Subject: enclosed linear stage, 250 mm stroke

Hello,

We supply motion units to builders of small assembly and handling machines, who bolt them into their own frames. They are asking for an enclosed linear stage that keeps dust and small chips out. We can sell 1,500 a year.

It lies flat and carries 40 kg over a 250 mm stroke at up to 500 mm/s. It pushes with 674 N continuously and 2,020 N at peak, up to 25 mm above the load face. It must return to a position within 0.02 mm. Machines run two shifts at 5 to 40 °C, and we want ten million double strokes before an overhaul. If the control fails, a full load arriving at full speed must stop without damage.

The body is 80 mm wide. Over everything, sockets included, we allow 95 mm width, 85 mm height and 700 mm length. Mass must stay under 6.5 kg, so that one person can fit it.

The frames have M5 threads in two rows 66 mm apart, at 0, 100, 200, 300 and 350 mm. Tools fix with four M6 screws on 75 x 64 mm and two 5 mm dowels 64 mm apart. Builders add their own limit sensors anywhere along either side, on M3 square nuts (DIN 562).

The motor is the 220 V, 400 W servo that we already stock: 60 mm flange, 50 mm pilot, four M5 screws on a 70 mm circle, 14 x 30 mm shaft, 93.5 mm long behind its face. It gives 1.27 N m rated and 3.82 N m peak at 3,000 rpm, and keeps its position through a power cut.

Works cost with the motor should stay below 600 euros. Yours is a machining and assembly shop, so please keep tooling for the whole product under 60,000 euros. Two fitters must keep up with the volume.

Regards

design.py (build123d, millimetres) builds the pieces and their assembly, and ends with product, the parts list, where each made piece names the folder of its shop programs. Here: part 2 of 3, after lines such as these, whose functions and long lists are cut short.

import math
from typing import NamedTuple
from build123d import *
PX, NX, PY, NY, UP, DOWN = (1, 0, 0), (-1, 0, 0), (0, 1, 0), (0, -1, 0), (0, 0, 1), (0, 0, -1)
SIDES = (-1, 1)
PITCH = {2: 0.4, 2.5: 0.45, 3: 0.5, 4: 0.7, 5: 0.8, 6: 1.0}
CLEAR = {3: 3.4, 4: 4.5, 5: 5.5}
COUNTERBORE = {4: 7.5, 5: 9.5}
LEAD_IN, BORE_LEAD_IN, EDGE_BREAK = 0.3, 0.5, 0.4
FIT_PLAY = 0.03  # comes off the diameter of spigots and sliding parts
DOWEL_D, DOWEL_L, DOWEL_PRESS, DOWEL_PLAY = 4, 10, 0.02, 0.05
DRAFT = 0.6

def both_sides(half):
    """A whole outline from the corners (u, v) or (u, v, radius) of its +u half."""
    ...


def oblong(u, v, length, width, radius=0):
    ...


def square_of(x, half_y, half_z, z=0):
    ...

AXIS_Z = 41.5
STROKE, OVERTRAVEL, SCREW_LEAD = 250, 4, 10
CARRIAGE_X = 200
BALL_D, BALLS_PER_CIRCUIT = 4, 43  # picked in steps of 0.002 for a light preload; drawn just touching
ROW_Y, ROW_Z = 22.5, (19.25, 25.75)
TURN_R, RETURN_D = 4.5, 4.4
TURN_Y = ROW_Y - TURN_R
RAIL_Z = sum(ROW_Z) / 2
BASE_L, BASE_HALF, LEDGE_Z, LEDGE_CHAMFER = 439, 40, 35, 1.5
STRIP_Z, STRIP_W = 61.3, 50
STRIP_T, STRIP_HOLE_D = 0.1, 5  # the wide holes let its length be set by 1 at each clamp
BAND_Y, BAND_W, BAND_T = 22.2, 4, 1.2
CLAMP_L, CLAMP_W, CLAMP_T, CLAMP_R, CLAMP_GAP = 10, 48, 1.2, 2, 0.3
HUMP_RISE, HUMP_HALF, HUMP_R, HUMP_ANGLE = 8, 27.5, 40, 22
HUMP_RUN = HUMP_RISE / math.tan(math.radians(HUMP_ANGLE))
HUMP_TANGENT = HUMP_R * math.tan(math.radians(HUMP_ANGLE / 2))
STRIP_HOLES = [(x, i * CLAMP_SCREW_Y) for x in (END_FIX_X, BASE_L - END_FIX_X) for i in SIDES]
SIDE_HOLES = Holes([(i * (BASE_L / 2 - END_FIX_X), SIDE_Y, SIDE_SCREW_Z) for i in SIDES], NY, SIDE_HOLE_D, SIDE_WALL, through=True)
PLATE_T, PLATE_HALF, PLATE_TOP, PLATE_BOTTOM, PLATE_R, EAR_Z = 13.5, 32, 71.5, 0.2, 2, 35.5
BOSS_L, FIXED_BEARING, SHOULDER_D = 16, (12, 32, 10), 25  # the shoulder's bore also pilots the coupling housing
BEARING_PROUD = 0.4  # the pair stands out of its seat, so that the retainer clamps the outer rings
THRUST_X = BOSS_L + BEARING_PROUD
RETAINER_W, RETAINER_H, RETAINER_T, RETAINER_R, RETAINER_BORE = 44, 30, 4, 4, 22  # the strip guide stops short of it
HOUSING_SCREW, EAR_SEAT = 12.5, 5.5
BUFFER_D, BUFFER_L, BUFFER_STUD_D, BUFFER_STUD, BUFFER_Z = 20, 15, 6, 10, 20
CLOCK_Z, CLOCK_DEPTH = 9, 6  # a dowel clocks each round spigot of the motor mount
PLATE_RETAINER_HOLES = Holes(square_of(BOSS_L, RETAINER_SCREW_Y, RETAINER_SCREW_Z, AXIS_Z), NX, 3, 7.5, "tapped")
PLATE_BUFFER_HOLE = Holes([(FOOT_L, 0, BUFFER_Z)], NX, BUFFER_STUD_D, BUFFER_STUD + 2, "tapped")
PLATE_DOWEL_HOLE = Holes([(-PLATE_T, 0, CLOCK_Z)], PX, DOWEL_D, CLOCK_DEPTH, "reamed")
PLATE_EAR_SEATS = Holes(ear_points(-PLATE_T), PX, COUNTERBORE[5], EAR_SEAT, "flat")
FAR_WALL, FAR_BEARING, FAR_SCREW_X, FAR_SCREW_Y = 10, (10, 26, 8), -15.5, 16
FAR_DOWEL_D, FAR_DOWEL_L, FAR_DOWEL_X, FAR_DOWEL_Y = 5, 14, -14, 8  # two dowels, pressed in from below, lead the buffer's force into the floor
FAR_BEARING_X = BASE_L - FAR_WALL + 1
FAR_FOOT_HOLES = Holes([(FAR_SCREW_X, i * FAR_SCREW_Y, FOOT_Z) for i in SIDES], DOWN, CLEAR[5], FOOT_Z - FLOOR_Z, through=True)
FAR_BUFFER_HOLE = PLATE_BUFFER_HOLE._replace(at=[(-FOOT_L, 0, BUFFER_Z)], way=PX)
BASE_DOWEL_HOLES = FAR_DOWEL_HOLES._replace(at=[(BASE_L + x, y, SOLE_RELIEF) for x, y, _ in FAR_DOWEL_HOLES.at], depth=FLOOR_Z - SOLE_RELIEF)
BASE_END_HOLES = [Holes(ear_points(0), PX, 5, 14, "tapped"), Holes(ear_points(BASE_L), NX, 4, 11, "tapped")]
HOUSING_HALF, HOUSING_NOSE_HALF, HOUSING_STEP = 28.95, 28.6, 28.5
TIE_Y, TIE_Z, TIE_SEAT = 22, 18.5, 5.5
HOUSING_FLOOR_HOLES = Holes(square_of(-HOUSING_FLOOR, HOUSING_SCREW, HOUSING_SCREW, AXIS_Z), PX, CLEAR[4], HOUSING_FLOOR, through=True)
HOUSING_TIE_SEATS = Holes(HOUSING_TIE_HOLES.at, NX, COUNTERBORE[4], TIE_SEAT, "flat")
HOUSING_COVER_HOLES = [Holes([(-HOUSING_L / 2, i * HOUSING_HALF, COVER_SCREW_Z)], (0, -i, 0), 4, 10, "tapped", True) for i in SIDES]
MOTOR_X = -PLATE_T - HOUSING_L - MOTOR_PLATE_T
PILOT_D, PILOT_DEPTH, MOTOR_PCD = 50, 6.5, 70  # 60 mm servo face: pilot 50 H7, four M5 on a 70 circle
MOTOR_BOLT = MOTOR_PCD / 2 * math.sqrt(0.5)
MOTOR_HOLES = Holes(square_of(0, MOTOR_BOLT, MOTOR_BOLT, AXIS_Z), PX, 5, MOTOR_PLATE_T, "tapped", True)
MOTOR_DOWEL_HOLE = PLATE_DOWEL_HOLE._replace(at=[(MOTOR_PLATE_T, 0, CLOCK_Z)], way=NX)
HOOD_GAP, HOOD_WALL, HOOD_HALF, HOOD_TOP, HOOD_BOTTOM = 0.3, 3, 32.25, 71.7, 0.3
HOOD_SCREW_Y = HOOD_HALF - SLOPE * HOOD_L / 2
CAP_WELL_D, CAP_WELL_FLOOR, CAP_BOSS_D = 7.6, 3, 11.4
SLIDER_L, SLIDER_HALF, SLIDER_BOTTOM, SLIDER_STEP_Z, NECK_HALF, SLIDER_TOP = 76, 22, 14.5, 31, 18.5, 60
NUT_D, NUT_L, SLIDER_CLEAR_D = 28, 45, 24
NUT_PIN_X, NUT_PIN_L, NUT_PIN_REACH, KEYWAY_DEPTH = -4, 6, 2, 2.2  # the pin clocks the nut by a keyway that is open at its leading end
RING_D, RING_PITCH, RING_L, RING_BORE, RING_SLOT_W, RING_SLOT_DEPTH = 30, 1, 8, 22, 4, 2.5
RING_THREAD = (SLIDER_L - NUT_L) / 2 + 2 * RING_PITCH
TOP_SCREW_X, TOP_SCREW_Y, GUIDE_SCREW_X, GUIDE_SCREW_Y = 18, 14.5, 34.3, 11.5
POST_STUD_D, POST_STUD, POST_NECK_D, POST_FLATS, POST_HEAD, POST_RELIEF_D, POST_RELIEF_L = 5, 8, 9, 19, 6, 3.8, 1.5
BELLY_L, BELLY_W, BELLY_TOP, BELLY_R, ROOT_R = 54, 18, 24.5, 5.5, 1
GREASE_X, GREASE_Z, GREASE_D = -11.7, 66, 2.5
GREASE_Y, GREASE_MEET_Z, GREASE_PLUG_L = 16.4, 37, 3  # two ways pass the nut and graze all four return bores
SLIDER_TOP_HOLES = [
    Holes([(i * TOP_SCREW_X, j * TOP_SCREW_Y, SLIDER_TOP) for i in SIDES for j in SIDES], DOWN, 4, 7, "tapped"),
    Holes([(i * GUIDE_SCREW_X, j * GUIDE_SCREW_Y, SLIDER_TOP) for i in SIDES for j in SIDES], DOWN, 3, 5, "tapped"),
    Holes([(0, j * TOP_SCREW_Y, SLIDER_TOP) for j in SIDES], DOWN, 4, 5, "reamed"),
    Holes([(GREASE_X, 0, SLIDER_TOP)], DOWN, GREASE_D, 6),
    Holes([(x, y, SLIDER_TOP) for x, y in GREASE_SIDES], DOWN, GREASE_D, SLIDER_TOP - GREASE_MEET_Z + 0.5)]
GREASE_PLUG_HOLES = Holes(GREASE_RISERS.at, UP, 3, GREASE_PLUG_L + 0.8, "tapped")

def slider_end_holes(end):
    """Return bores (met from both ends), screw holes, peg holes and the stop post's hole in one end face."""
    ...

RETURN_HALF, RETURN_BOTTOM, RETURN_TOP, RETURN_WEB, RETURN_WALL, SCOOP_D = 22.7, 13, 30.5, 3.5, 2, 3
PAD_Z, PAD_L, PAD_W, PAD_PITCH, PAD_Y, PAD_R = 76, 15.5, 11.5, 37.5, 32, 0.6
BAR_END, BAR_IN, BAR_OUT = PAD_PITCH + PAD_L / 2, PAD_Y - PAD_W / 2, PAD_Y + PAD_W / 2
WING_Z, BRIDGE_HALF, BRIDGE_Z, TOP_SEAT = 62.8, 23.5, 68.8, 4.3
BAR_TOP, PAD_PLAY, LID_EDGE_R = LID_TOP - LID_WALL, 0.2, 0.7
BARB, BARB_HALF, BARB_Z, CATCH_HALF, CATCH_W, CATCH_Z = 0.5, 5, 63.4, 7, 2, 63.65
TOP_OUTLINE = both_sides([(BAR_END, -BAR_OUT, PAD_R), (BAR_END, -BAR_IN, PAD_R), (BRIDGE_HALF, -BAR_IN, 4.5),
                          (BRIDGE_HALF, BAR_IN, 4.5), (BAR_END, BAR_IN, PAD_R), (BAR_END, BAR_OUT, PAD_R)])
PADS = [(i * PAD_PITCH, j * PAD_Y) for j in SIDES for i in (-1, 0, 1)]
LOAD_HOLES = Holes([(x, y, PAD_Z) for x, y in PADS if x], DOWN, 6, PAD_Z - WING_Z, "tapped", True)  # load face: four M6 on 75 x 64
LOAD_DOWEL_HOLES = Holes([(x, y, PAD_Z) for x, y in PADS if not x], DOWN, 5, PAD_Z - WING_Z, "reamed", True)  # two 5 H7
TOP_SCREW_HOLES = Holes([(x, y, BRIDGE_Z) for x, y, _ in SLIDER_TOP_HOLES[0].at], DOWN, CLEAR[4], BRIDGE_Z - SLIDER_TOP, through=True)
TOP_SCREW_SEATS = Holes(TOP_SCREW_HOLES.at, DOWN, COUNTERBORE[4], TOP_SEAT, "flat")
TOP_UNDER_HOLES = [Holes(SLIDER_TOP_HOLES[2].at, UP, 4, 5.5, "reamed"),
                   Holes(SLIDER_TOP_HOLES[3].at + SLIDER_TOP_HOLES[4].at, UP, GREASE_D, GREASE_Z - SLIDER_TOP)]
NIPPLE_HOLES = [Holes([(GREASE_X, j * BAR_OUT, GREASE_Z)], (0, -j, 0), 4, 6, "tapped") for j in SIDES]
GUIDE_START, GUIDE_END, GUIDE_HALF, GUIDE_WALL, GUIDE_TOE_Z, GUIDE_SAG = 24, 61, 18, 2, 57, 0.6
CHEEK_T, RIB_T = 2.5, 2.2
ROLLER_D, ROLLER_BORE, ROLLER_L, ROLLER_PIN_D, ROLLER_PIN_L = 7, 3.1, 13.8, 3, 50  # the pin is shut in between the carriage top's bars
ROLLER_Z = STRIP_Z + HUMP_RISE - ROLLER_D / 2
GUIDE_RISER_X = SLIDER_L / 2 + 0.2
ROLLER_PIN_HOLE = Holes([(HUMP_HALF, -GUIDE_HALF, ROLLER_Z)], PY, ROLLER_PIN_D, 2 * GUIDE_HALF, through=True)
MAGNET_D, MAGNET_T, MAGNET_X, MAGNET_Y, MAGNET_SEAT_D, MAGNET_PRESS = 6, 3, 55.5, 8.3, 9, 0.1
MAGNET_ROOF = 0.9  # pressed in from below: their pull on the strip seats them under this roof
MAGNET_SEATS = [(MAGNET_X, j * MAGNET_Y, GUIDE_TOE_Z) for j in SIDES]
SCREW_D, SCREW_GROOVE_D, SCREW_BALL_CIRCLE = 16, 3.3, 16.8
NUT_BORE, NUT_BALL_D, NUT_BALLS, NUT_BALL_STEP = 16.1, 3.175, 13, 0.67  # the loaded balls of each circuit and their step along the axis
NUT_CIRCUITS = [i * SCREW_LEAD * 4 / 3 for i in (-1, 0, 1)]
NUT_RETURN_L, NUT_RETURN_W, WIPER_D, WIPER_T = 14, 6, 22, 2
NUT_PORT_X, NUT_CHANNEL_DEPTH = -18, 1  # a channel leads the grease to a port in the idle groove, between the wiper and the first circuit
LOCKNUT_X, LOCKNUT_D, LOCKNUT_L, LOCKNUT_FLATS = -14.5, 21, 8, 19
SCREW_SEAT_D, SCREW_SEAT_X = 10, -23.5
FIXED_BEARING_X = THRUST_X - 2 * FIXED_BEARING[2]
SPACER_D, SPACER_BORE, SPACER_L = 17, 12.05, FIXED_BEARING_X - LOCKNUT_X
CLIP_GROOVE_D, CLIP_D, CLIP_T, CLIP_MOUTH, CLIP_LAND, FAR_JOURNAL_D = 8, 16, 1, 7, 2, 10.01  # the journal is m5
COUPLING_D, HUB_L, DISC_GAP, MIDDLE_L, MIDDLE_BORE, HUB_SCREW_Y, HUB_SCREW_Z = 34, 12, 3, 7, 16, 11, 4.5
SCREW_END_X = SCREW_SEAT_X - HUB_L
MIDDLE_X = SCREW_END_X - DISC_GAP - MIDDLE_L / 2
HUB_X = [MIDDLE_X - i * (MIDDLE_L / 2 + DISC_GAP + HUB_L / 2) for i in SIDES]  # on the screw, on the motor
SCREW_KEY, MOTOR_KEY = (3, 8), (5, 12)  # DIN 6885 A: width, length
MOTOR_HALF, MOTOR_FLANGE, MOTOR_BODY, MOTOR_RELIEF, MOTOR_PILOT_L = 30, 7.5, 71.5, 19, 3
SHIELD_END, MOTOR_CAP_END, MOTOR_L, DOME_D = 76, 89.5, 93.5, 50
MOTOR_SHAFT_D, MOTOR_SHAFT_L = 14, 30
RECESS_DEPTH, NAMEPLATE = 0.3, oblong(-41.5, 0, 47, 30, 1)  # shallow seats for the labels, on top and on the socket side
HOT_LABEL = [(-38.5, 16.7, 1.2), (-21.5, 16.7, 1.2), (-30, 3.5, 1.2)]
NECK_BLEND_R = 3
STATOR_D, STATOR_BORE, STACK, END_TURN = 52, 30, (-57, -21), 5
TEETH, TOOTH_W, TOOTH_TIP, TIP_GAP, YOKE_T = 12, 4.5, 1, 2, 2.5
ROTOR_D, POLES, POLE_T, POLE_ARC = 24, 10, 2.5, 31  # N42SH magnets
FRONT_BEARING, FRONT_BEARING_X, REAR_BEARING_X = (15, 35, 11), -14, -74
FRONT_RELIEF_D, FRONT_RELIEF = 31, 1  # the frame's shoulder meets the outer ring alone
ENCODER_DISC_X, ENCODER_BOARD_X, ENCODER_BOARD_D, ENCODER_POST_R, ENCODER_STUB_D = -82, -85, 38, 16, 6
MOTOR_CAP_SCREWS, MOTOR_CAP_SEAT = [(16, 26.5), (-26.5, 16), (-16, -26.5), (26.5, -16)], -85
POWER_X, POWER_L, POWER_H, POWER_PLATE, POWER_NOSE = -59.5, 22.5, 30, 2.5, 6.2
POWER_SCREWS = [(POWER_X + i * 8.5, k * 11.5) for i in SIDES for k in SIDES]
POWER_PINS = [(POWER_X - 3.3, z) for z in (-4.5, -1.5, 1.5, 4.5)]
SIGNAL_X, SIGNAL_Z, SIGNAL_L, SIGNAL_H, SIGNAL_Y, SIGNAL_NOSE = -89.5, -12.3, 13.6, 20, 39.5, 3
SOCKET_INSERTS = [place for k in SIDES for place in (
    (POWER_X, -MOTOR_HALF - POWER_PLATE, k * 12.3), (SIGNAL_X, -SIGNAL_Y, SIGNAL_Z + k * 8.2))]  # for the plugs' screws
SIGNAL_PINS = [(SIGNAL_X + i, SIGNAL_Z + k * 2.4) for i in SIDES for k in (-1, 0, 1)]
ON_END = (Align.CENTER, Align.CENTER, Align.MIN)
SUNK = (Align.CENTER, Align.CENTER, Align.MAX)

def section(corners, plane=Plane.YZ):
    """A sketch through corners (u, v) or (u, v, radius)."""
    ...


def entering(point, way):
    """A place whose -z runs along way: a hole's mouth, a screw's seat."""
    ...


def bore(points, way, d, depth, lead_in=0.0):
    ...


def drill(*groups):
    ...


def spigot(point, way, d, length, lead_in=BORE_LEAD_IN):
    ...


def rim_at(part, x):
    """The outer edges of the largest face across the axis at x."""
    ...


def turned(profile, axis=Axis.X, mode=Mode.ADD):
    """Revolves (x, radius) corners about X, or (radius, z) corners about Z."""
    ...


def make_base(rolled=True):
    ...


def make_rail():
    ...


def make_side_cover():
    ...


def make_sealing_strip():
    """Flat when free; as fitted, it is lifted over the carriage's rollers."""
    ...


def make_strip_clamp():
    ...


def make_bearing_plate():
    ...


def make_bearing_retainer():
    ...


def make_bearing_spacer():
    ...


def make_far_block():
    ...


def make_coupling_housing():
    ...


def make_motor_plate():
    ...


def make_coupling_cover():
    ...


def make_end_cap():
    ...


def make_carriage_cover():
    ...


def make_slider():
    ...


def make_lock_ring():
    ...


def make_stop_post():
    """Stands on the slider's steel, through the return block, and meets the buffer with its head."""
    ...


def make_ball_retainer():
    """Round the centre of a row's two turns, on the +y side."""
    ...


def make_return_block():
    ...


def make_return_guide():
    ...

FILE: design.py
def make_carriage_top():
    with BuildPart() as top:
        extrude(section(TOP_OUTLINE, Plane.XY.offset(WING_Z)), BAR_TOP - WING_Z)
        with Locations((0, 0, BRIDGE_Z)):
            Box(2 * BAR_END, 2 * BAR_IN, PAD_Z - BRIDGE_Z, align=ON_END, mode=Mode.SUBTRACT)
        with Locations((0, 0, SLIDER_TOP)):
            Box(2 * BRIDGE_HALF, 2 * NECK_HALF, WING_Z - SLIDER_TOP, align=ON_END)
        for x, y in PADS:
            extrude(section(oblong(x, y, PAD_L, PAD_W, PAD_R), Plane.XY.offset(BAR_TOP)), PAD_Z - BAR_TOP)
        chamfer(top.edges().group_by(Axis.Z)[-1], EDGE_BREAK)
        for j in SIDES:  # catches for the cover's snap tabs
            catch = section(oblong(0, j * (BAR_OUT + CATCH_W), 2 * CATCH_HALF, 4 * CATCH_W, 3), Plane.XY.offset(WING_Z))
            extrude(catch, CATCH_Z - WING_Z, mode=Mode.SUBTRACT)
        drill(LOAD_HOLES, LOAD_DOWEL_HOLES, TOP_SCREW_HOLES, TOP_SCREW_SEATS, *TOP_UNDER_HOLES, *NIPPLE_HOLES)
        bore(NIPPLE_HOLES[0].at, PY, NIPPLE_HOLES[0].drill, 2 * BAR_OUT)
    return top.part


def strip_guide_moulding():
    toe, length = Plane.XY.offset(GUIDE_TOE_Z), GUIDE_END - GUIDE_START
    crest, high, low = HUMP_HALF + HUMP_TANGENT, STRIP_Z + HUMP_RISE - GUIDE_SAG, STRIP_Z - GUIDE_SAG
    ramp = [(GUIDE_START - 1, SLIDER_TOP), (GUIDE_RISER_X, SLIDER_TOP), (GUIDE_RISER_X + 0.1, GUIDE_TOE_Z), (GUIDE_END + 3, GUIDE_TOE_Z),
            (GUIDE_END + 3, low), (crest + HUMP_RUN, low), (crest, high, HUMP_R - GUIDE_SAG), (GUIDE_START - 1, high)]
    floor = [(GUIDE_START - 1, SLIDER_TOP + GUIDE_WALL), (GUIDE_RISER_X + GUIDE_WALL, SLIDER_TOP + GUIDE_WALL, 1),
             (GUIDE_RISER_X + GUIDE_WALL + 0.1, GUIDE_TOE_Z + GUIDE_WALL, 1), (GUIDE_END + 1, GUIDE_TOE_Z + GUIDE_WALL),
             (GUIDE_END + 1, PAD_Z), (GUIDE_START - 1, PAD_Z)]
    bay = GUIDE_HALF - CHEEK_T - RIB_T / 2
    with BuildPart() as bays:  # room for the rollers and screws between the three ribs
        for j in SIDES:
            extrude(section(oblong(GUIDE_START + length / 2, j * (RIB_T + bay) / 2, length + 4, bay), toe), PAD_Z - GUIDE_TOE_Z, taper=-DRAFT)
        extrude(section(floor, Plane.XZ), GUIDE_HALF, both=True, mode=Mode.INTERSECT)
    with BuildPart() as guide:
        extrude(section(oblong(GUIDE_START + length / 2, 0, length, 2 * GUIDE_HALF, 0.8), toe), PAD_Z - GUIDE_TOE_Z, taper=DRAFT)
        extrude(section(ramp, Plane.XZ), GUIDE_HALF + 1, both=True, mode=Mode.INTERSECT)
        add(bays.part, mode=Mode.SUBTRACT)
        with Locations(*MAGNET_SEATS):
            Cone(MAGNET_SEAT_D / 2, MAGNET_SEAT_D / 2 - 0.1, MAGNET_T + MAGNET_ROOF, align=ON_END)
        bore(MAGNET_SEATS, UP, MAGNET_D - MAGNET_PRESS, MAGNET_T, LEAD_IN)
        bore([(GUIDE_SCREW_X, j * GUIDE_SCREW_Y, SLIDER_TOP) for j in SIDES], UP, CLEAR[3], GUIDE_WALL)
    return guide.part


def make_strip_guide():
    with BuildPart() as guide:
        add(strip_guide_moulding())
        drill(ROLLER_PIN_HOLE)
    return guide.part


def make_strip_roller():
    with BuildPart() as roller:
        Cylinder(ROLLER_D / 2, ROLLER_L, align=ON_END)
        chamfer(roller.edges().filter_by(GeomType.CIRCLE), LEAD_IN)
        Hole(ROLLER_BORE / 2)
    return roller.part


def circuit():
    """Ball centres (x, y) of one circuit on the +y side, from the carriage's middle, sorted along x."""
    half, lap = SLIDER_L / 2, SLIDER_L + math.pi * TURN_R
    centres = []
    for n in range(BALLS_PER_CIRCUIT):
        back, s = divmod((n + 0.25) * 2 * lap / BALLS_PER_CIRCUIT, lap)
        way, angle = -1 if back else 1, max(s - SLIDER_L, 0) / TURN_R
        centres.append((way * (min(s - half, half) + TURN_R * math.sin(angle)), TURN_Y + way * TURN_R * math.cos(angle)))
    return sorted(centres)


BALLS = [(x, j * y, z) for x, y in circuit() for j in SIDES for z in ROW_Z]


# ================================================================ bought parts
def make_ball(d):
    with BuildPart() as ball:
        Sphere(d / 2)
    return ball.part


def hex_socket(top, flats, depth):
    with BuildSketch(Plane.XY.offset(top)) as socket:
        RegularPolygon(flats / 2, 6, major_radius=False)
    extrude(socket.sketch, -depth, mode=Mode.SUBTRACT)


def shank(d, length):
    return [(0, -length), (0.38 * d, -length), (d / 2, 0.12 * d - length)]


def make_cap_screw(d, length):
    head, flats = {2: (3.8, 1.5), 2.5: (4.5, 2), 3: (5.5, 2.5), 4: (7, 3), 5: (8.5, 4)}[d]
    with BuildPart() as screw:
        turned([*shank(d, length), (d / 2, 0), (head / 2, 0), (head / 2, 0.9 * d), (head / 2 - 0.1 * d, d), (0, d)], Axis.Z)
        hex_socket(d, flats, 0.55 * d)
    return screw.part


def make_button_screw(length):
    d, head, high = 3, 5.7, 1.65
    with BuildPart() as screw:
        turned([*shank(d, length), (d / 2, 0), (head / 2, 0), (head / 2, 0.25), (2.15, 1.25, 2), (1.3, high), (0, high)], Axis.Z)
        hex_socket(high, 2, 1.1)
    return screw.part


def make_wafer_screw(length):
    d, head, high = 3, 7, 1.5
    with BuildPart() as screw:
        turned([*shank(d, length), (d / 2, 0), (head / 2, 0), (head / 2, 0.7), (2.6, high, 1.5), (0, high)], Axis.Z)
        hex_socket(high, 2, 1.3)
    return screw.part


def make_countersunk_screw(d, length):
    with BuildPart() as screw:
        turned([*shank(d, length), (d / 2, -0.62 * d), (1.12 * d, 0), (0, 0)], Axis.Z)
        hex_socket(0, {3: 2, 4: 2.5}[d], 0.45 * d)
    return screw.part


def make_set_screw(d, length):
    with BuildPart() as screw:
        turned([*shank(d, length), (d / 2, 0), (0, 0)], Axis.Z)
        hex_socket(0, d / 2, 0.5 * d)
    return screw.part


def make_pin(d, length, lead_in=LEAD_IN):
    with BuildPart() as pin:
        Cylinder(d / 2, length, align=ON_END)
        chamfer(pin.edges().filter_by(GeomType.CIRCLE), lead_in)
    return pin.part


def make_buffer():
    with BuildPart() as buffer:
        turned([*shank(BUFFER_STUD_D, BUFFER_STUD), (BUFFER_STUD_D / 2, 0), (BUFFER_D / 2, 0), (BUFFER_D / 2, BUFFER_L, 1), (0, BUFFER_L)], Axis.Z)
    return buffer.part


def make_key(width, length):
    with BuildPart() as key:
        with BuildSketch(Plane.XZ):
            SlotOverall(length, width)
        extrude(amount=width)
    return key.part


def key_floor(shaft, key):
    return -(shaft / 2 - 0.6 * key[0])


def make_inner_ring(d, outside, width):
    pitch, ball = (d + outside) / 4, 0.28 * (outside - d)
    with BuildPart() as ring:
        turned([(0, d / 2 + 0.3), (0.3, d / 2), (width - 0.3, d / 2), (width, d / 2 + 0.3), (width, pitch - 0.33 * ball), (0, pitch - 0.33 * ball)])
        with Locations(entering((width / 2, 0, 0), NX)):
            Torus(pitch, ball / 2 + 0.02, mode=Mode.SUBTRACT)
    return ring.part


def make_outer_ring(d, outside, width, balls=0):
    """The outer ring with its shields, and its balls or else the ring that they sweep."""
    pitch, ball = (d + outside) / 4, 0.28 * (outside - d)
    land, lip = pitch + 0.38 * ball, pitch - 0.33 * ball + 0.04
    with BuildPart() as ring:
        turned([(0, land), (0, outside / 2 - 0.3), (0.3, outside / 2), (width - 0.3, outside / 2), (width, outside / 2 - 0.3), (width, land),
                (width - 0.4, land), (width - 0.4, lip), (width - 1, lip), (width - 1, land), (1, land), (1, lip), (0.4, lip), (0.4, land)])
        with Locations(entering((width / 2, 0, 0), NX)):
            if balls:
                with PolarLocations(pitch, balls):
                    Sphere(ball / 2)
            else:
                Torus(pitch, ball / 2)
    return ring.part


def ball_groove():
    """One right-handed turn, from the top at x = 0."""
    with BuildPart() as groove:
        with BuildLine() as path:
            Helix(SCREW_LEAD, SCREW_LEAD, SCREW_BALL_CIRCLE / 2, direction=PX)
        with BuildSketch(Plane.XZ):
            with Locations((0, SCREW_BALL_CIRCLE / 2)):
                Circle(SCREW_GROOVE_D / 2)
        sweep(path=path.line, is_frenet=True)
    return groove.part


def along_groove(x):
    """Carries the top of the axis at x = 0 along the groove to x."""
    return Pos(x) * Rot(X=360 * x / SCREW_LEAD)


def make_ball_screw():
    """Rolled 1610 bar with its ends machined; the groove runs out at both shoulders."""
    journal, far = FIXED_BEARING[0] / 2, FAR_JOURNAL_D / 2
    clip = FAR_BEARING_X + FAR_BEARING[2]
    tip = clip + CLIP_T + CLIP_LAND
    start = int(THRUST_X // SCREW_LEAD) * SCREW_LEAD
    with BuildPart() as lead:
        with Locations(entering((0, 0, 0), NX)):
            Cylinder(SCREW_D / 2, SCREW_LEAD, align=ON_END, rotation=(0, 0, 45))
        for step in (-1, 0, 1):
            add(Pos(step * SCREW_LEAD) * ball_groove(), mode=Mode.SUBTRACT)
    with BuildPart() as screw:
        with Locations(*[(x, 0, 0) for x in range(start, FAR_BEARING_X, SCREW_LEAD)]):
            add(lead.part)
        turned([(start, 0), (THRUST_X, 0), (THRUST_X, SCREW_D), (start, SCREW_D)], mode=Mode.SUBTRACT)
        turned([(SCREW_END_X, 0), (SCREW_END_X, SCREW_SEAT_D / 2 - 0.5), (SCREW_END_X + 0.5, SCREW_SEAT_D / 2), (SCREW_SEAT_X, SCREW_SEAT_D / 2),
                (SCREW_SEAT_X, journal - 0.6), (SCREW_SEAT_X + 0.6, journal), (THRUST_X, journal), (THRUST_X, 0)])
        with Locations((HUB_X[0], key_floor(SCREW_SEAT_D, SCREW_KEY), 0)):
            add(make_key(*SCREW_KEY), mode=Mode.SUBTRACT)
        turned([(FAR_BEARING_X - 2, SCREW_D / 2 + 1), (FAR_BEARING_X, SCREW_D / 2 - 1), (FAR_BEARING_X, SCREW_D / 2 + 1)], mode=Mode.SUBTRACT)
        turned([(FAR_BEARING_X, 0), (FAR_BEARING_X, far), (clip, far),
                (clip, CLIP_GROOVE_D / 2), (clip + CLIP_T + 0.05, CLIP_GROOVE_D / 2), (clip + CLIP_T + 0.05, far),
                (tip - 0.5, far), (tip, far - 0.5), (tip, 0)])
    return screw.part


def nut_window():
    """The place of a return piece, below the axis."""
    with BuildPart() as window:
        with BuildSketch():
            SlotOverall(NUT_RETURN_L, NUT_RETURN_W)
        extrude(amount=-NUT_D)
    return window.part


def make_nut_return():
    with BuildPart() as piece:
        turned(oblong(0, (NUT_BORE + NUT_D - 0.6) / 4, NUT_L, (NUT_D - 0.6 - NUT_BORE) / 2))
        add(nut_window(), mode=Mode.INTERSECT)
    return piece.part


def make_nut_wiper():
    with BuildPart() as wiper:
        turned([(-WIPER_T / 2, WIPER_D / 2), (WIPER_T / 2, WIPER_D / 2), (WIPER_T / 2, NUT_BORE / 2),
                (0, NUT_BORE / 2), (-WIPER_T / 2, NUT_BORE / 2 + 1.5)])
    return wiper.part


def make_ball_nut():
    r, end = (NUT_D - FIT_PLAY) / 2, NUT_L / 2
    with BuildPart() as nut:
        turned(both_sides([(end - WIPER_T, NUT_BORE / 2), (end - WIPER_T, WIPER_D / 2), (end, WIPER_D / 2),
                           (end, r - BORE_LEAD_IN), (end - BORE_LEAD_IN, r)]))
        for turn in range(-3, 3):
            add(Pos(turn * SCREW_LEAD) * ball_groove(), mode=Mode.SUBTRACT)
        add([along_groove(x) * nut_window() for x in NUT_CIRCUITS], mode=Mode.SUBTRACT)
        with BuildSketch(Plane.XY.offset(NUT_D / 2 - KEYWAY_DEPTH)):
            with Locations((NUT_PIN_X - 1 + end, 0)):
                SlotCenterToCenter(NUT_L, DOWEL_D + DOWEL_PLAY)
        extrude(amount=KEYWAY_DEPTH, mode=Mode.SUBTRACT)
        with BuildSketch(Plane.XY.offset(NUT_D / 2 - NUT_CHANNEL_DEPTH)):
            with Locations(((GREASE_X + NUT_PORT_X) / 2, 0)):
                SlotCenterToCenter(GREASE_X - NUT_PORT_X, GREASE_D)
        extrude(amount=NUT_CHANNEL_DEPTH, mode=Mode.SUBTRACT)
        bore([(NUT_PORT_X, 0, 0)], UP, GREASE_D, NUT_D)
    return nut.part


def make_locknut():
    with BuildPart() as nut:
        turned([(0, FIXED_BEARING[0] / 2), (0, SPACER_D / 2), (-1, LOCKNUT_D / 2), (0.5 - LOCKNUT_L, LOCKNUT_D / 2),
                (-LOCKNUT_L, LOCKNUT_D / 2 - 0.5), (-LOCKNUT_L, FIXED_BEARING[0] / 2)])
        Box(2 * LOCKNUT_L, LOCKNUT_FLATS, 2 * LOCKNUT_D, mode=Mode.INTERSECT)
        bore([(-LOCKNUT_L / 2, 0, 0)], UP, 4, LOCKNUT_D)
    return nut.part


def make_clip():
    with BuildPart() as clip:
        with BuildSketch():
            Circle(CLIP_D / 2)
            Circle(CLIP_GROOVE_D / 2, mode=Mode.SUBTRACT)
            Rectangle(CLIP_D, CLIP_MOUTH, align=(Align.MIN, Align.CENTER), mode=Mode.SUBTRACT)
        extrude(amount=CLIP_T)
    return clip.part


def make_coupling_hub(shaft, key):
    with BuildPart() as hub:
        turned([(-HUB_L / 2, shaft / 2 + 0.4), (0.4 - HUB_L / 2, shaft / 2), (HUB_L / 2 - 0.4, shaft / 2), (HUB_L / 2, shaft / 2 + 0.4),
                (HUB_L / 2, COUPLING_D / 2), (-HUB_L / 2, COUPLING_D / 2)])
        Box(HUB_L, COUPLING_D, 1, align=(Align.CENTER, Align.MIN, Align.CENTER), mode=Mode.SUBTRACT)
        Box(HUB_L, key[0] - key_floor(shaft, key) + 0.2, key[0], align=(Align.CENTER, Align.MAX, Align.CENTER), mode=Mode.SUBTRACT)
        bore([(0, HUB_SCREW_Y, HUB_SCREW_Z)], UP, COUNTERBORE[4], COUPLING_D)
        bore([(0, HUB_SCREW_Y, 0)], UP, CLEAR[4], HUB_SCREW_Z)
        bore([(0, HUB_SCREW_Y, 0)], DOWN, 4, COUPLING_D)
    return hub.part


def make_disc_pack():
    with BuildPart() as pack:
        turned([(-0.4, MIDDLE_BORE / 2), (0.4, MIDDLE_BORE / 2), (0.4, COUPLING_D / 2 - 0.3), (-0.4, COUPLING_D / 2 - 0.3)])
        for turn, way in ((45, PX), (135, NX), (225, PX), (315, NX)):
            spigot(Vector(0, 12.5, 0).rotate(Axis.X, turn), way, 5.5, DISC_GAP / 2, 0.2)
    return pack.part


def make_coupling_middle():
    with BuildPart() as middle:
        turned(oblong(0, (MIDDLE_BORE + COUPLING_D) / 4, MIDDLE_L, (COUPLING_D - MIDDLE_BORE) / 2))
    return middle.part


def make_magnet_band():
    with BuildPart() as band:
        with Locations((0, BAND_Y, STRIP_Z)):
            Box(BASE_L - 2, BAND_W - 0.2, BAND_T, align=SUNK)
    return band.part


def make_grease_nipple():
    with BuildPart() as nipple:
        turned([(0.6, -4.5), (1.6, -4.5), (2, -4.1), (2, 0), (3, 0), (3, 1.1), (2.7, 1.4),
                (2, 1.4), (0.9, 0.4), (0, 0.7), (0, -0.5), (0.6, -0.5)], Axis.Z)
        with BuildSketch():
            RegularPolygon(2.75, 6, major_radius=False)
        extrude(amount=4.5, both=True, mode=Mode.INTERSECT)
    return nipple.part


# ================================================================ servo motor, bought as one unit
def motor_outline(x):
    """The 60 mm square with a relief for each fixing screw."""
    corner = [(MOTOR_HALF, MOTOR_RELIEF, 1.2), (MOTOR_RELIEF, MOTOR_RELIEF, 5), (MOTOR_RELIEF, MOTOR_HALF, 1.2)]
    return section(both_sides([(u, -v, r) for u, v, r in reversed(corner)] + corner), Plane.YZ.offset(x))


def on_side(y):
    """A sketch plane (x, z) on the socket side of the motor, y from its axis."""
    return Plane.XZ.offset(y)


def make_motor_frame():
    with BuildPart() as frame:
        extrude(section(oblong(0, 0, 2 * MOTOR_HALF, 2 * MOTOR_HALF, 4)), -MOTOR_FLANGE)
        chamfer(rim_at(frame, 0), BORE_LEAD_IN)
        extrude(motor_outline(-MOTOR_FLANGE), MOTOR_FLANGE - MOTOR_BODY)
        extrude(section(NAMEPLATE, Plane.XY.offset(MOTOR_HALF)), -RECESS_DEPTH, mode=Mode.SUBTRACT)
        extrude(section(HOT_LABEL, on_side(MOTOR_HALF)), RECESS_DEPTH, dir=PY, mode=Mode.SUBTRACT)
        spigot((0, 0, 0), PX, PILOT_D - FIT_PLAY, MOTOR_PILOT_L)
        bore(square_of(0, MOTOR_BOLT, MOTOR_BOLT), NX, CLEAR[5], MOTOR_FLANGE)
        rear = [(-MOTOR_BODY, 0, 0)]
        bore(rear, PX, STATOR_D, MOTOR_BODY + FRONT_BEARING_X)
        bore(rear, PX, FRONT_BEARING[1], MOTOR_BODY + FRONT_BEARING_X + FRONT_BEARING[2])
        bore(rear, PX, FRONT_RELIEF_D, MOTOR_BODY + FRONT_BEARING_X + FRONT_BEARING[2] + FRONT_RELIEF)
        bore(rear, PX, FRONT_BEARING[0] + 0.4, MOTOR_BODY + MOTOR_PILOT_L)
        bore([(-MOTOR_BODY, y, z) for y, z in MOTOR_CAP_SCREWS], PX, 2.5, 7)
        bore([(x, -MOTOR_HALF, z) for x, z in POWER_SCREWS], PY, 2, 4)
        extrude(section(oblong(POWER_X, 0, 11, 14, 2), on_side(STATOR_BORE / 2)), MOTOR_HALF, mode=Mode.SUBTRACT)
    return frame.part


def stator_slots():
    with BuildSketch(Plane.YZ.offset(STACK[0])) as slots:
        Circle(STATOR_D / 2 - YOKE_T)
        Circle(STATOR_BORE / 2 + TOOTH_TIP, mode=Mode.SUBTRACT)
        with PolarLocations((STATOR_D + STATOR_BORE) / 4, TEETH, 180 / TEETH):
            Rectangle((STATOR_D - STATOR_BORE) / 2, TOOTH_W, mode=Mode.SUBTRACT)
    return slots.sketch


def make_motor_stator():
    with BuildPart() as stator:
        turned([(STACK[0], STATOR_BORE / 2), (STACK[1], STATOR_BORE / 2), (STACK[1], STATOR_D / 2), (STACK[0], STATOR_D / 2)])
        extrude(stator_slots(), STACK[1] - STACK[0], mode=Mode.SUBTRACT)
        with BuildSketch(Plane.YZ.offset(STACK[0])):
            with PolarLocations(STATOR_BORE / 2, TEETH):
                Rectangle(3 * TOOTH_TIP, TIP_GAP)
        extrude(amount=STACK[1] - STACK[0], mode=Mode.SUBTRACT)
    return stator.part

def make_motor_winding():
    inner, outer = STATOR_BORE / 2 + TOOTH_TIP, STATOR_D / 2 - YOKE_T
    with BuildPart() as winding:
        extrude(stator_slots(), STACK[1] - STACK[0])
        for x, out in zip(STACK, (-END_TURN, END_TURN)):
            turned([(x, inner), (x + out, inner, 2), (x + out, outer, 2), (x, outer)])
    return winding.part


def make_motor_rotor():
    shaft, front, rear = MOTOR_SHAFT_D / 2, FRONT_BEARING[0] / 2, FAR_BEARING[0] / 2
    shoulder, stub = REAR_BEARING_X + FAR_BEARING[2], ENCODER_DISC_X - 1.5
    with BuildPart() as rotor:
        turned([(MOTOR_SHAFT_L, 0), (MOTOR_SHAFT_L, shaft - 0.5), (MOTOR_SHAFT_L - 0.5, shaft), (MOTOR_PILOT_L, shaft), (MOTOR_PILOT_L, front),
                (FRONT_BEARING_X, front), (FRONT_BEARING_X, front + 2), (STACK[1], front + 2), (STACK[1], ROTOR_D / 2),
                (STACK[0], ROTOR_D / 2), (STACK[0], rear + 2), (shoulder, rear + 2), (shoulder, rear), (REAR_BEARING_X, rear),
                (REAR_BEARING_X, ENCODER_STUB_D / 2), (stub, ENCODER_STUB_D / 2), (stub, 0)])
        with Locations((HUB_X[1] - MOTOR_X, key_floor(MOTOR_SHAFT_D, MOTOR_KEY), 0)):
            add(make_key(*MOTOR_KEY), mode=Mode.SUBTRACT)
    return rotor.part


def make_rotor_magnet():
    with BuildPart() as magnet:
        outline = oblong(sum(STACK) / 2, (ROTOR_D + POLE_T) / 2, STACK[1] - STACK[0], POLE_T)
        revolve(section(outline, Plane.XZ), Axis.X, POLE_ARC)
    return magnet.part


def make_motor_shield():
    with BuildPart() as shield:
        extrude(motor_outline(-MOTOR_BODY), MOTOR_BODY - SHIELD_END)
        chamfer(rim_at(shield, -SHIELD_END), LEAD_IN)
        spigot((-MOTOR_BODY, 0, 0), PX, STATOR_D, MOTOR_BODY + REAR_BEARING_X + FAR_BEARING[2])
        bore([(REAR_BEARING_X, 0, 0)], PX, FAR_BEARING[1], FAR_BEARING[2])
        bore([(-SHIELD_END, 0, 0)], PX, FAR_BEARING[1] - 4, FAR_BEARING[2])
        bore([(-SHIELD_END, y, z) for y, z in MOTOR_CAP_SCREWS], PX, 2.7, SHIELD_END - MOTOR_BODY)
        for turn in (90, 210, 330):
            spigot(Vector(-SHIELD_END, ENCODER_POST_R, 0).rotate(Axis.X, turn - 90), NX, 4, -SHIELD_END - ENCODER_BOARD_X, 0.2)
    return shield.part


def make_encoder_disc():
    with BuildPart() as disc:
        turned([(ENCODER_DISC_X, ENCODER_STUB_D / 2), (ENCODER_DISC_X, 12), (ENCODER_DISC_X + 0.8, 12), (ENCODER_DISC_X + 0.8, 5.5),
                (ENCODER_DISC_X + 5, 5.5), (ENCODER_DISC_X + 5, ENCODER_STUB_D / 2)])
    return disc.part


def make_encoder_board():
    with BuildPart() as board:
        with BuildSketch(Plane.YZ.offset(ENCODER_BOARD_X)):
            Circle(ENCODER_BOARD_D / 2)
        extrude(amount=-1.6)
        extrude(section(oblong(0, 9, 6, 5), Plane.YZ.offset(ENCODER_BOARD_X)), 2)  # read head
        extrude(section(oblong(3, 0, 9, 9), Plane.YZ.offset(ENCODER_BOARD_X - 1.6)), -1.2)  # controller
        extrude(section(oblong(-9, SIGNAL_Z + 2, 4, 7), Plane.YZ.offset(ENCODER_BOARD_X - 1.6)), -3)  # lead header
    return board.part


def make_encoder_cap():
    with BuildPart() as cap:
        extrude(motor_outline(-SHIELD_END), SHIELD_END - MOTOR_CAP_END)
        fillet(rim_at(cap, -MOTOR_CAP_END), 0.8)
        turned([(-MOTOR_CAP_END, 0), (-MOTOR_CAP_END, DOME_D / 2 + 1), (-MOTOR_L, DOME_D / 2 - 1, 1.5), (-MOTOR_L, 0)])
        extrude(section(oblong(SIGNAL_X, SIGNAL_Z, SIGNAL_L, SIGNAL_H, 2.5), on_side(12)), SIGNAL_Y - 12)
        top, back = SIGNAL_Z + SIGNAL_H / 2, 4 - MOTOR_HALF
        neck = [(back, top - 1), (back, top + NECK_BLEND_R + 1), (-MOTOR_HALF, top + NECK_BLEND_R + 1), (-MOTOR_HALF, top, NECK_BLEND_R),
                (-MOTOR_HALF - NECK_BLEND_R - 1, top), (-MOTOR_HALF - NECK_BLEND_R - 1, top - 1)]
        extrude(section(neck, Plane.YZ.offset(1 - MOTOR_CAP_END)), SIGNAL_L / 2 - 3.5, dir=PX)
        blend = [(-MOTOR_L, -11), (-MOTOR_L, -18), (SIGNAL_X - SIGNAL_L / 2, -26), (-MOTOR_L - 9, -26), (-MOTOR_L - 9, -11)]
        extrude(section(blend, Plane.XY), MOTOR_HALF, both=True, mode=Mode.SUBTRACT)
        extrude(section(oblong(SIGNAL_X, SIGNAL_Z, 8, 12, 1.5), on_side(SIGNAL_Y)), SIGNAL_NOSE)
        extrude(section(oblong(SIGNAL_X, SIGNAL_Z, 4.6, 8.6), on_side(SIGNAL_Y - 1)), SIGNAL_NOSE + 1, mode=Mode.SUBTRACT)
        extrude(section(oblong(SIGNAL_X + 1, SIGNAL_Z, 6, 12, 1.5), on_side(5)), SIGNAL_Y - 8, mode=Mode.SUBTRACT)
        bore([(x, -SIGNAL_Y, z) for x, z in SIGNAL_PINS], PY, 0.7, 3)
        bore([(-SHIELD_END, 0, 0)], NX, DOME_D - 7, MOTOR_L - SHIELD_END - 2)
        bore([(-SHIELD_END, y, z) for y, z in MOTOR_CAP_SCREWS], NX, 2.7, MOTOR_L)
        for y, z in MOTOR_CAP_SCREWS:
            notch = oblong(y, z * 1.08, 5.6, 9.6, 2.6) if abs(z) > abs(y) else oblong(y * 1.08, z, 9.6, 5.6, 2.6)
            extrude(section(notch, Plane.YZ.offset(MOTOR_CAP_SEAT)), -MOTOR_CAP_END - MOTOR_CAP_SEAT - 1, mode=Mode.SUBTRACT)
        extrude(section(oblong(-SHIELD_END - 2.7, -14.5, 4.4, 5), Plane.XY.offset(MOTOR_HALF)), -2.5, mode=Mode.SUBTRACT)
        bore(SOCKET_INSERTS[1::2], PY, 2.8, 3)
        bore([(SIGNAL_X + i * 4.4, -SIGNAL_Y, SIGNAL_Z + k * 7.7) for i in SIDES for k in SIDES], PY, 2.4, 1)
    return cap.part


def make_encoder_seal():
    with BuildPart() as seal:
        extrude(section(oblong(SIGNAL_X, SIGNAL_Z, 9.8, 13.4, 2.3), on_side(SIGNAL_Y)), 1.5)
        extrude(section(oblong(SIGNAL_X, SIGNAL_Z, 8, 12, 1.5), on_side(SIGNAL_Y)), 1.5, mode=Mode.SUBTRACT)
    return seal.part


def make_power_socket():
    with BuildPart() as socket:
        extrude(section(oblong(POWER_X, 0, POWER_L, POWER_H, 3), on_side(MOTOR_HALF)), POWER_PLATE)
        extrude(section(oblong(POWER_X, 0, 13.5, 17, 1.5), on_side(MOTOR_HALF)), POWER_NOSE)
        for x, z, width, height in ((POWER_X - 3.3, 0, 3.6, 13), *[(POWER_X + 2.6, k * 3.5, 5, 6) for k in SIDES]):  # contacts; two empty brake ways
            extrude(section(oblong(x, z, width, height), on_side(MOTOR_HALF + 1.5)), POWER_NOSE, mode=Mode.SUBTRACT)
        face = -MOTOR_HALF - POWER_PLATE
        bore([(x, face, z) for x, z in POWER_SCREWS], PY, 2.2, POWER_PLATE)
        bore([(x, face, z) for x, z in POWER_SCREWS], PY, 4, 1.5)
        bore(SOCKET_INSERTS[::2], PY, 2.8, POWER_PLATE)
        bore([(x, -MOTOR_HALF, z) for x, z in POWER_PINS], NY, 1.4, 2)
    return socket.part


def make_socket_insert():
    with BuildPart() as insert:
        Cylinder(1.4, POWER_PLATE, align=SUNK)
        Hole(0.8)
    return insert.part


# ================================================================ the product
if __name__ == "__main__":
    half_turn = Rot(0, 0, 180)
    carriage, middle, far_end = Pos(CARRIAGE_X), Pos(BASE_L / 2), Pos(BASE_L)
    housing, motor = Pos(-PLATE_T), Pos(MOTOR_X, 0, AXIS_Z)
    ends = (carriage * half_turn, carriage)  # near end, far end

    def on_axis(x):
        return Pos(x, 0, AXIS_Z)

    def seats(holes, sunk=0.0):
        return [entering(Vector(p) + Vector(holes.way) * sunk, holes.way) for p in holes.at]

    def copies(piece, places, frame=Pos()):
        return [frame * place * piece for place in places]

    nut_balls = [along_groove(x + (n - (NUT_BALLS - 1) / 2) * NUT_BALL_STEP) * Pos(Z=SCREW_BALL_CIRCLE / 2)
                 for x in NUT_CIRCUITS for n in range(NUT_BALLS)]
    roller_y = (RIB_T / 2 + GUIDE_HALF - CHEEK_T) / 2
    rollers = [end * entering((HUMP_HALF, j * roller_y - ROLLER_L / 2, ROLLER_Z), NY) for end in ends for j in SIDES]
    magnets = [end * Pos(seat) for end in ends for seat in MAGNET_SEATS]
    wires = [end * Pos(0, TURN_Y, z) for end in ends for z in ROW_Z]
    fixed_bearings = [on_axis(FIXED_BEARING_X + n * FIXED_BEARING[2]) for n in range(2)]
    small_bearing = make_inner_ring(*FAR_BEARING), make_outer_ring(*FAR_BEARING)

    assembly = Compound(children=[
        make_base(),  # Base-1
        *copies(make_rail(), [middle * half_turn, middle]),  # Rail
        *copies(make_side_cover(), [middle * half_turn, middle]),  # Side cover
        *copies(make_magnet_band(), [middle * half_turn, middle]),  # Magnet band
        *copies(make_wafer_screw(8), [turn * seat for turn in (half_turn, Pos()) for seat in seats(SIDE_HOLES)], middle),  # Side screw
        make_sealing_strip(),  # Sealing strip-1
        *copies(make_strip_clamp(), [Pos(), far_end * half_turn], Pos(0, 0, STRIP_Z + STRIP_T)),  # Strip clamp
        *copies(make_wafer_screw(8), [Pos(x, y, STRIP_Z + STRIP_T + CLAMP_T) for x, y in STRIP_HOLES]),  # Clamp screw
        make_bearing_plate(),  # Bearing plate-1
        *copies(make_cap_screw(5, 20), seats(PLATE_EAR_SEATS, EAR_SEAT)),  # Plate screw
        *copies(make_outer_ring(*FIXED_BEARING, balls=11), fixed_bearings),  # Thrust bearing outer
        *copies(make_inner_ring(*FIXED_BEARING), fixed_bearings),  # Thrust bearing inner
        on_axis(THRUST_X) * Plane.YZ.location * make_bearing_retainer(),  # Bearing retainer-1
        *copies(make_button_screw(10), seats(PLATE_RETAINER_HOLES, -BEARING_PROUD - RETAINER_T)),  # Retainer screw
        *copies(make_buffer(), [seats(PLATE_BUFFER_HOLE)[0], far_end * seats(FAR_BUFFER_HOLE)[0]]),  # Buffer
        far_end * make_far_block(),  # Far block-1
        *copies(make_cap_screw(5, 25), seats(FAR_FOOT_HOLES), far_end),  # Far block screw
        *copies(make_pin(FAR_DOWEL_D, FAR_DOWEL_L), seats(BASE_DOWEL_HOLES, FAR_DOWEL_L)),  # Far block dowel
        on_axis(FAR_BEARING_X) * small_bearing[1],  # Far bearing outer-1
        on_axis(FAR_BEARING_X) * small_bearing[0],  # Far bearing inner-1
        on_axis(FAR_BEARING_X + FAR_BEARING[2]) * Rot(0, 90, 0) * make_clip(),  # Bearing clip-1
        far_end * make_end_cap(),  # End cap-1
        *copies(make_cap_screw(4, 12), seats(BASE_END_HOLES[1], -CAP_WELL_FLOOR)),  # End cap screw
        on_axis(0) * make_ball_screw(),  # Ball screw-1
        entering((LOCKNUT_X, 0, AXIS_Z), NX) * make_bearing_spacer(),  # Bearing spacer-1
        on_axis(LOCKNUT_X) * make_locknut(),  # Locknut-1
        Pos(LOCKNUT_X - LOCKNUT_L / 2, 0, AXIS_Z + FIXED_BEARING[0] / 2 + 4) * make_set_screw(4, 4),  # Locknut set screw-1
        Pos(HUB_X[0], key_floor(SCREW_SEAT_D, SCREW_KEY), AXIS_Z) * make_key(*SCREW_KEY),  # Screw key-1
        on_axis(HUB_X[0]) * make_coupling_hub(SCREW_SEAT_D, SCREW_KEY),  # Coupling screw hub-1
        *copies(make_disc_pack(), [on_axis(MIDDLE_X - i * (MIDDLE_L + DISC_GAP) / 2) for i in SIDES]),  # Coupling discs
        on_axis(MIDDLE_X) * make_coupling_middle(),  # Coupling middle-1
        on_axis(HUB_X[1]) * make_coupling_hub(MOTOR_SHAFT_D, MOTOR_KEY),  # Coupling motor hub-1
        *copies(make_cap_screw(4, 12), [Pos(x, HUB_SCREW_Y, AXIS_Z + HUB_SCREW_Z) for x in HUB_X]),  # Hub screw
        housing * make_coupling_housing(),  # Coupling housing-1
        *copies(make_cap_screw(4, 10), seats(HOUSING_FLOOR_HOLES), housing),  # Housing screw
        Pos(MOTOR_X) * make_motor_plate(),  # Motor plate-1
        *copies(make_pin(DOWEL_D, DOWEL_L), [*seats(PLATE_DOWEL_HOLE, CLOCK_DEPTH), Pos(MOTOR_X) * seats(MOTOR_DOWEL_HOLE, CLOCK_DEPTH)[0]]),  # Mount dowel
        *copies(make_cap_screw(4, 50), seats(HOUSING_TIE_SEATS, TIE_SEAT), housing),  # Tie screw
        Pos(-PLATE_T - HOOD_GAP) * make_coupling_cover(),  # Coupling cover-1
        *copies(make_countersunk_screw(4, 10), [seats(h, HOUSING_HALF - HOOD_SCREW_Y + 0.1)[0] for h in HOUSING_COVER_HOLES], housing),  # Cover screw
        *copies(make_cap_screw(5, 18), seats(MOTOR_HOLES, -MOTOR_FLANGE), Pos(MOTOR_X)),  # Motor screw
        motor * make_motor_frame(),  # Motor frame-1
        motor * make_motor_stator(),  # Motor stator-1
        motor * make_motor_winding(),  # Motor winding-1
        motor * make_motor_rotor(),  # Motor rotor-1
        *copies(make_rotor_magnet(), [Rot(X=n * 360 / POLES) for n in range(POLES)], motor),  # Rotor magnet
        Pos(HUB_X[1], key_floor(MOTOR_SHAFT_D, MOTOR_KEY), AXIS_Z) * make_key(*MOTOR_KEY),  # Motor key-1
        motor * Pos(FRONT_BEARING_X) * make_outer_ring(*FRONT_BEARING),  # Motor front outer-1
        motor * Pos(FRONT_BEARING_X) * make_inner_ring(*FRONT_BEARING),  # Motor front inner-1
        motor * Pos(REAR_BEARING_X) * small_bearing[1],  # Motor rear outer-1
        motor * Pos(REAR_BEARING_X) * small_bearing[0],  # Motor rear inner-1
        motor * make_motor_shield(),  # Motor shield-1
        motor * make_encoder_disc(),  # Encoder disc-1
        motor * make_encoder_board(),  # Encoder board-1
        motor * make_encoder_cap(),  # Encoder cap-1
        *copies(make_cap_screw(2.5, 20), [entering((MOTOR_CAP_SEAT, y, z), PX) for y, z in MOTOR_CAP_SCREWS], motor),  # Encoder cap screw
        motor * make_encoder_seal(),  # Encoder seal-1
        *copies(make_pin(0.7, 5.5, 0.1), [entering((x, 3 - SIGNAL_Y, z), PY) for x, z in SIGNAL_PINS], motor),  # Encoder contact
        motor * make_power_socket(),  # Power socket-1
        *copies(make_pin(1.4, 6.5, 0.2), [entering((x, 1 - MOTOR_HALF, z), PY) for x, z in POWER_PINS], motor),  # Power contact
        *copies(make_cap_screw(2, 4), [entering((x, -MOTOR_HALF - 1, z), PY) for x, z in POWER_SCREWS], motor),  # Socket screw
        *copies(make_socket_insert(), [entering(p, PY) for p in SOCKET_INSERTS], motor),  # Socket insert
        carriage * make_slider(),  # Slider-1
        carriage * on_axis(0) * make_ball_nut(),  # Ball nut-1
        *copies(make_ball(NUT_BALL_D), nut_balls, on_axis(CARRIAGE_X)),  # Nut ball
        *copies(make_nut_return(), [along_groove(x) for x in NUT_CIRCUITS], on_axis(CARRIAGE_X)),  # Nut return
        *copies(make_nut_wiper(), [end * on_axis((NUT_L - WIPER_T) / 2) for end in ends]),  # Nut wiper
        carriage * Pos(NUT_PIN_X, 0, AXIS_Z + NUT_D / 2 - NUT_PIN_REACH) * make_pin(DOWEL_D, NUT_PIN_L),  # Nut pin-1
        carriage * entering((-NUT_L / 2, 0, AXIS_Z), PX) * make_lock_ring(),  # Lock ring-1
        *copies(make_stop_post(), [end * seats(slider_end_holes(1)[3])[0] for end in ends]),  # Stop post
        *copies(make_set_screw(3, GREASE_PLUG_L), seats(GREASE_PLUG_HOLES), carriage),  # Grease plug
        *copies(make_return_block(), [end * Pos(SLIDER_L / 2) for end in ends]),  # Return block
        *copies(make_return_guide(), [end * Pos(SLIDER_L / 2, j * TURN_Y, RAIL_Z) for end in ends for j in SIDES]),  # Return guide
        *copies(make_countersunk_screw(3, 10), [end * seat for end in ends for seat in seats(slider_end_holes(1)[1], -RETURN_WEB)]),  # Return screw
        *copies(make_ball(BALL_D), [Pos(p) for p in BALLS], carriage),  # Guide ball
        *copies(make_ball_retainer(), wires),  # Ball retainer
        carriage * make_carriage_top(),  # Carriage top-1
        *copies(make_cap_screw(4, 10), seats(TOP_SCREW_SEATS, TOP_SEAT), carriage),  # Top screw
        *copies(make_pin(DOWEL_D, DOWEL_L), seats(SLIDER_TOP_HOLES[2], SLIDER_TOP_HOLES[2].depth), carriage),  # Top dowel
        *copies(make_grease_nipple(), [seats(holes)[0] for holes in NIPPLE_HOLES], carriage),  # Grease nipple
        *copies(make_strip_guide(), ends),  # Strip guide
        *copies(make_cap_screw(3, 6), seats(SLIDER_TOP_HOLES[1], -GUIDE_WALL), carriage),  # Guide screw
        *copies(make_strip_roller(), rollers),  # Strip roller
        *copies(make_pin(ROLLER_PIN_D, ROLLER_PIN_L), [end * entering((HUMP_HALF, -ROLLER_PIN_L / 2, ROLLER_Z), NY) for end in ends]),  # Roller pin
        *copies(make_pin(MAGNET_D, MAGNET_T, 0.2), magnets),  # Strip magnet
        carriage * make_carriage_cover(),  # Carriage cover-1
    ])

    def named(piece, *numbers):
        return [f"{piece}-{n}" for n in numbers]

    def each(piece, count):
        return named(piece, *range(1, count + 1))

    def made(piece, material, finish, **more):
        return {piece: {"folder": piece.lower().replace(" ", "_"), "material": material, "finish": finish, **more}}

    def part_of(unit, **parts):
        return {name.replace("_", " "): {"bought": unit, "material": m, "finish": f, "grams": g} for name, (m, f, g) in parts.items()}

    def thread(d, start, end, male=False, pitch=None):
        return {"male": male, "d": d, "pitch": pitch or PITCH[d], "from": list(start), "to": list(end)}

    SILVER, CREAM, BLACK = "anodised aluminium", "#e9e7d8 plastic", "#1d1f1e plastic"
    SERVO = "AC servo motor 60 mm frame, 220 V 400 W, 1.27 N m, 3000 rpm, with 17-bit multi-turn absolute encoder"
    BALL_SCREW = "ball screw 1610 C7, 90% efficiency guaranteed, with cylindrical nut 28 x 45, keyway 4 open at one end, screw ends machined"
    COUPLING = "clamping double-disc coupling 34 x 37, bores 10 and 14 with keyways, 6 N m rated, 12 N m peak"
    hub_thread = [thread(4, (0, HUB_SCREW_Y, -0.5), (0, HUB_SCREW_Y, -11))]

    # Every screw goes in with medium thread locker; those in the ABS covers go in dry and lightly tightened.
    pieces = {
        **made("Base", "aluminium 6063-T6", SILVER, set=True), **made("Side cover", "aluminium 6063-T6", SILVER),
        **made("Rail", "bearing steel 100Cr6", "steel"), **made("Slider", "case-hardening steel 16MnCr5", "steel"),
        **made("Sealing strip", "stainless spring steel 301", "stainless steel", flexible=True),  # full hard, and magnetic from the rolling
        **made("Strip clamp", "stainless steel 304", "stainless steel"),
        **made("Bearing plate", "aluminium 6061-T6", SILVER), **made("Far block", "aluminium 6061-T6", SILVER),
        **made("Coupling housing", "aluminium 6061-T6", SILVER), **made("Motor plate", "aluminium 6061-T6", SILVER),
        **made("Carriage top", "aluminium 6061-T6", SILVER),
        **made("Bearing retainer", "structural steel S355", "blackened steel"), **made("Bearing spacer", "steel C45", "blackened steel"),
        **made("Lock ring", "steel C45", "blackened steel"), **made("Stop post", "steel C45", "blackened steel"),
        **made("Ball retainer", "stainless spring steel 301", "stainless steel", flexible=True),
        **made("Coupling cover", "ABS", CREAM), **made("End cap", "ABS", CREAM), **made("Carriage cover", "ABS", CREAM),
        **made("Return block", "PA6-GF30", BLACK), **made("Return guide", "acetal (POM)", "white plastic"),
        **made("Strip guide", "acetal (POM)", BLACK), **made("Strip roller", "acetal (POM)", "white plastic"),
        **{name: {"bought": size, "finish": "stainless steel"} for name, size in {
            "Cover screw": "ISO10642 M4x10", "Motor screw": "ISO4762 M5x18"}.items()},
        **{name: {"bought": size, "finish": "blackened steel"} for name, size in {
            "Plate screw": "ISO4762 M5x20", "Retainer screw": "ISO7380 M3x10", "Far block screw": "ISO4762 M5x25", "End cap screw": "ISO4762 M4x12",
            "Locknut set screw": "ISO4026 M4x4", "Hub screw": "ISO4762 M4x12", "Housing screw": "ISO4762 M4x10", "Tie screw": "ISO4762 M4x50",
            "Return screw": "ISO10642 M3x10", "Top screw": "ISO4762 M4x10", "Guide screw": "ISO4762 M3x6", "Bearing clip": "DIN6799 8",
            "Grease plug": "ISO4026 M3x3"}.items()},
        **{name: {"bought": size} for name, size in {
            "Top dowel": "ISO2338 4x10", "Mount dowel": "ISO2338 4x10", "Nut pin": "ISO2338 4x6", "Roller pin": "ISO2338 3x50",
            "Far block dowel": "ISO2338 5x14", "Guide ball": "BALL 4", "Strip magnet": "MAGNET 6x3"}.items()},
        **part_of("angular contact ball bearing 7201B, 12 x 32 x 10, matched pair",
                  Thrust_bearing_outer=("steel", "steel", 26), Thrust_bearing_inner=("steel", "steel", 10)),
        **part_of("deep groove ball bearing 6000-2Z, 10 x 26 x 8", Far_bearing_outer=("steel", "steel", 14), Far_bearing_inner=("steel", "steel", 5)),
        **part_of(BALL_SCREW, Ball_screw=("steel", "steel", 650), Ball_nut=("steel", "steel", 112), Nut_ball=("steel", "chrome", 0.13),
                  Nut_return=("acetal", "#c0281e plastic", 0.6), Nut_wiper=("acetal", BLACK, 0.4)),
        **part_of(COUPLING, Coupling_screw_hub=("aluminium", "aluminium", 24), Coupling_discs=("stainless steel", "stainless steel", 5),
                  Coupling_middle=("aluminium", "aluminium", 13), Coupling_motor_hub=("aluminium", "aluminium", 21)),
        **{name: {"bought": "wafer head socket screw M3x8", "material": "stainless steel", "finish": "stainless steel", "grams": 0.7,
                  "threads": [thread(3, (0, 0, 0), (0, 0, -8), True)]} for name in ("Side screw", "Clamp screw")},
        **part_of("bearing locknut M12x1", Locknut=("steel", "blackened steel", 12)),
        **part_of("parallel key DIN 6885 A 3 x 3 x 8", Screw_key=("steel", "steel", 0.5)),
        **part_of("polyurethane buffer 20 x 15, 90 Shore A, on a steel base with M6 x 10 stud",
                  Buffer=("rubber", "#c8862a rubber", 11)),
        **part_of("flexible magnetic band 3.8 x 1.2, cut to length", Magnet_band=("bonded ferrite", "#2b2622 plastic", 7)),
        **part_of("flush grease nipple M4", Grease_nipple=("brass", "brass", 0.7)),
        **part_of(SERVO, Motor_frame=("aluminium", "#d6d8da paint", 265), Motor_stator=("electrical steel M270-35A", "dark grey paint", 270),
                  Motor_winding=("copper", "copper", 135), Motor_rotor=("steel", "steel", 200), Rotor_magnet=("NdFeB", "chrome", 4.5),
                  Motor_key=("steel", "steel", 2), Motor_front_outer=("steel", "steel", 33), Motor_front_inner=("steel", "steel", 12),
                  Motor_rear_outer=("steel", "steel", 14), Motor_rear_inner=("steel", "steel", 5), Motor_shield=("aluminium", "#1d1f1e paint", 55),
                  Encoder_disc=("aluminium", "aluminium", 2), Encoder_board=("FR4", "green plastic", 5), Encoder_cap=("PBT-GF30", BLACK, 35),
                  Encoder_cap_screw=("steel", "blackened steel", 1), Encoder_seal=("silicone", "#2f9e6e rubber", 0.1),
                  Encoder_contact=("brass", "gold", 0.02), Power_socket=("PBT-GF30", BLACK, 3), Power_contact=("brass", "gold", 0.1),
                  Socket_screw=("steel", "blackened steel", 0.2), Socket_insert=("brass", "brass", 0.1)),
    }
    pieces["Ball screw"]["threads"] = [thread(FIXED_BEARING[0], (SCREW_SEAT_X, 0, 0), (LOCKNUT_X + 2, 0, 0), True, 1)]
    pieces["Locknut"]["threads"] = [thread(FIXED_BEARING[0], (0, 0, 0), (-LOCKNUT_L, 0, 0), pitch=1),
                                    thread(4, (-LOCKNUT_L / 2, 0, LOCKNUT_D / 2), (-LOCKNUT_L / 2, 0, FIXED_BEARING[0] / 2))]
    pieces["Coupling screw hub"]["threads"] = pieces["Coupling motor hub"]["threads"] = hub_thread
    pieces["Stop post"]["threads"] = [thread(POST_STUD_D, (0, 0, -POST_RELIEF_L), (0, 0, -POST_STUD), True)]
    pieces["Lock ring"]["threads"] = [thread(RING_D, (0, 0, 0), (0, 0, RING_L), True, RING_PITCH)]
    pieces["Slider"]["threads"] = [thread(RING_D, (-SLIDER_L / 2, 0, AXIS_Z), (RING_THREAD - SLIDER_L / 2, 0, AXIS_Z), pitch=RING_PITCH),
                                   *[thread(POST_STUD_D, (i * SLIDER_L / 2, 0, BUFFER_Z), (i * BELLY_L / 2, 0, BUFFER_Z)) for i in SIDES]]
    pieces["Buffer"]["threads"] = [thread(BUFFER_STUD_D, (0, 0, 0), (0, 0, -BUFFER_STUD), True)]
    pieces["Grease nipple"]["threads"] = [thread(4, (0, 0, 0), (0, 0, -4.5), True)]

    balls = each("Guide ball", len(BALLS))
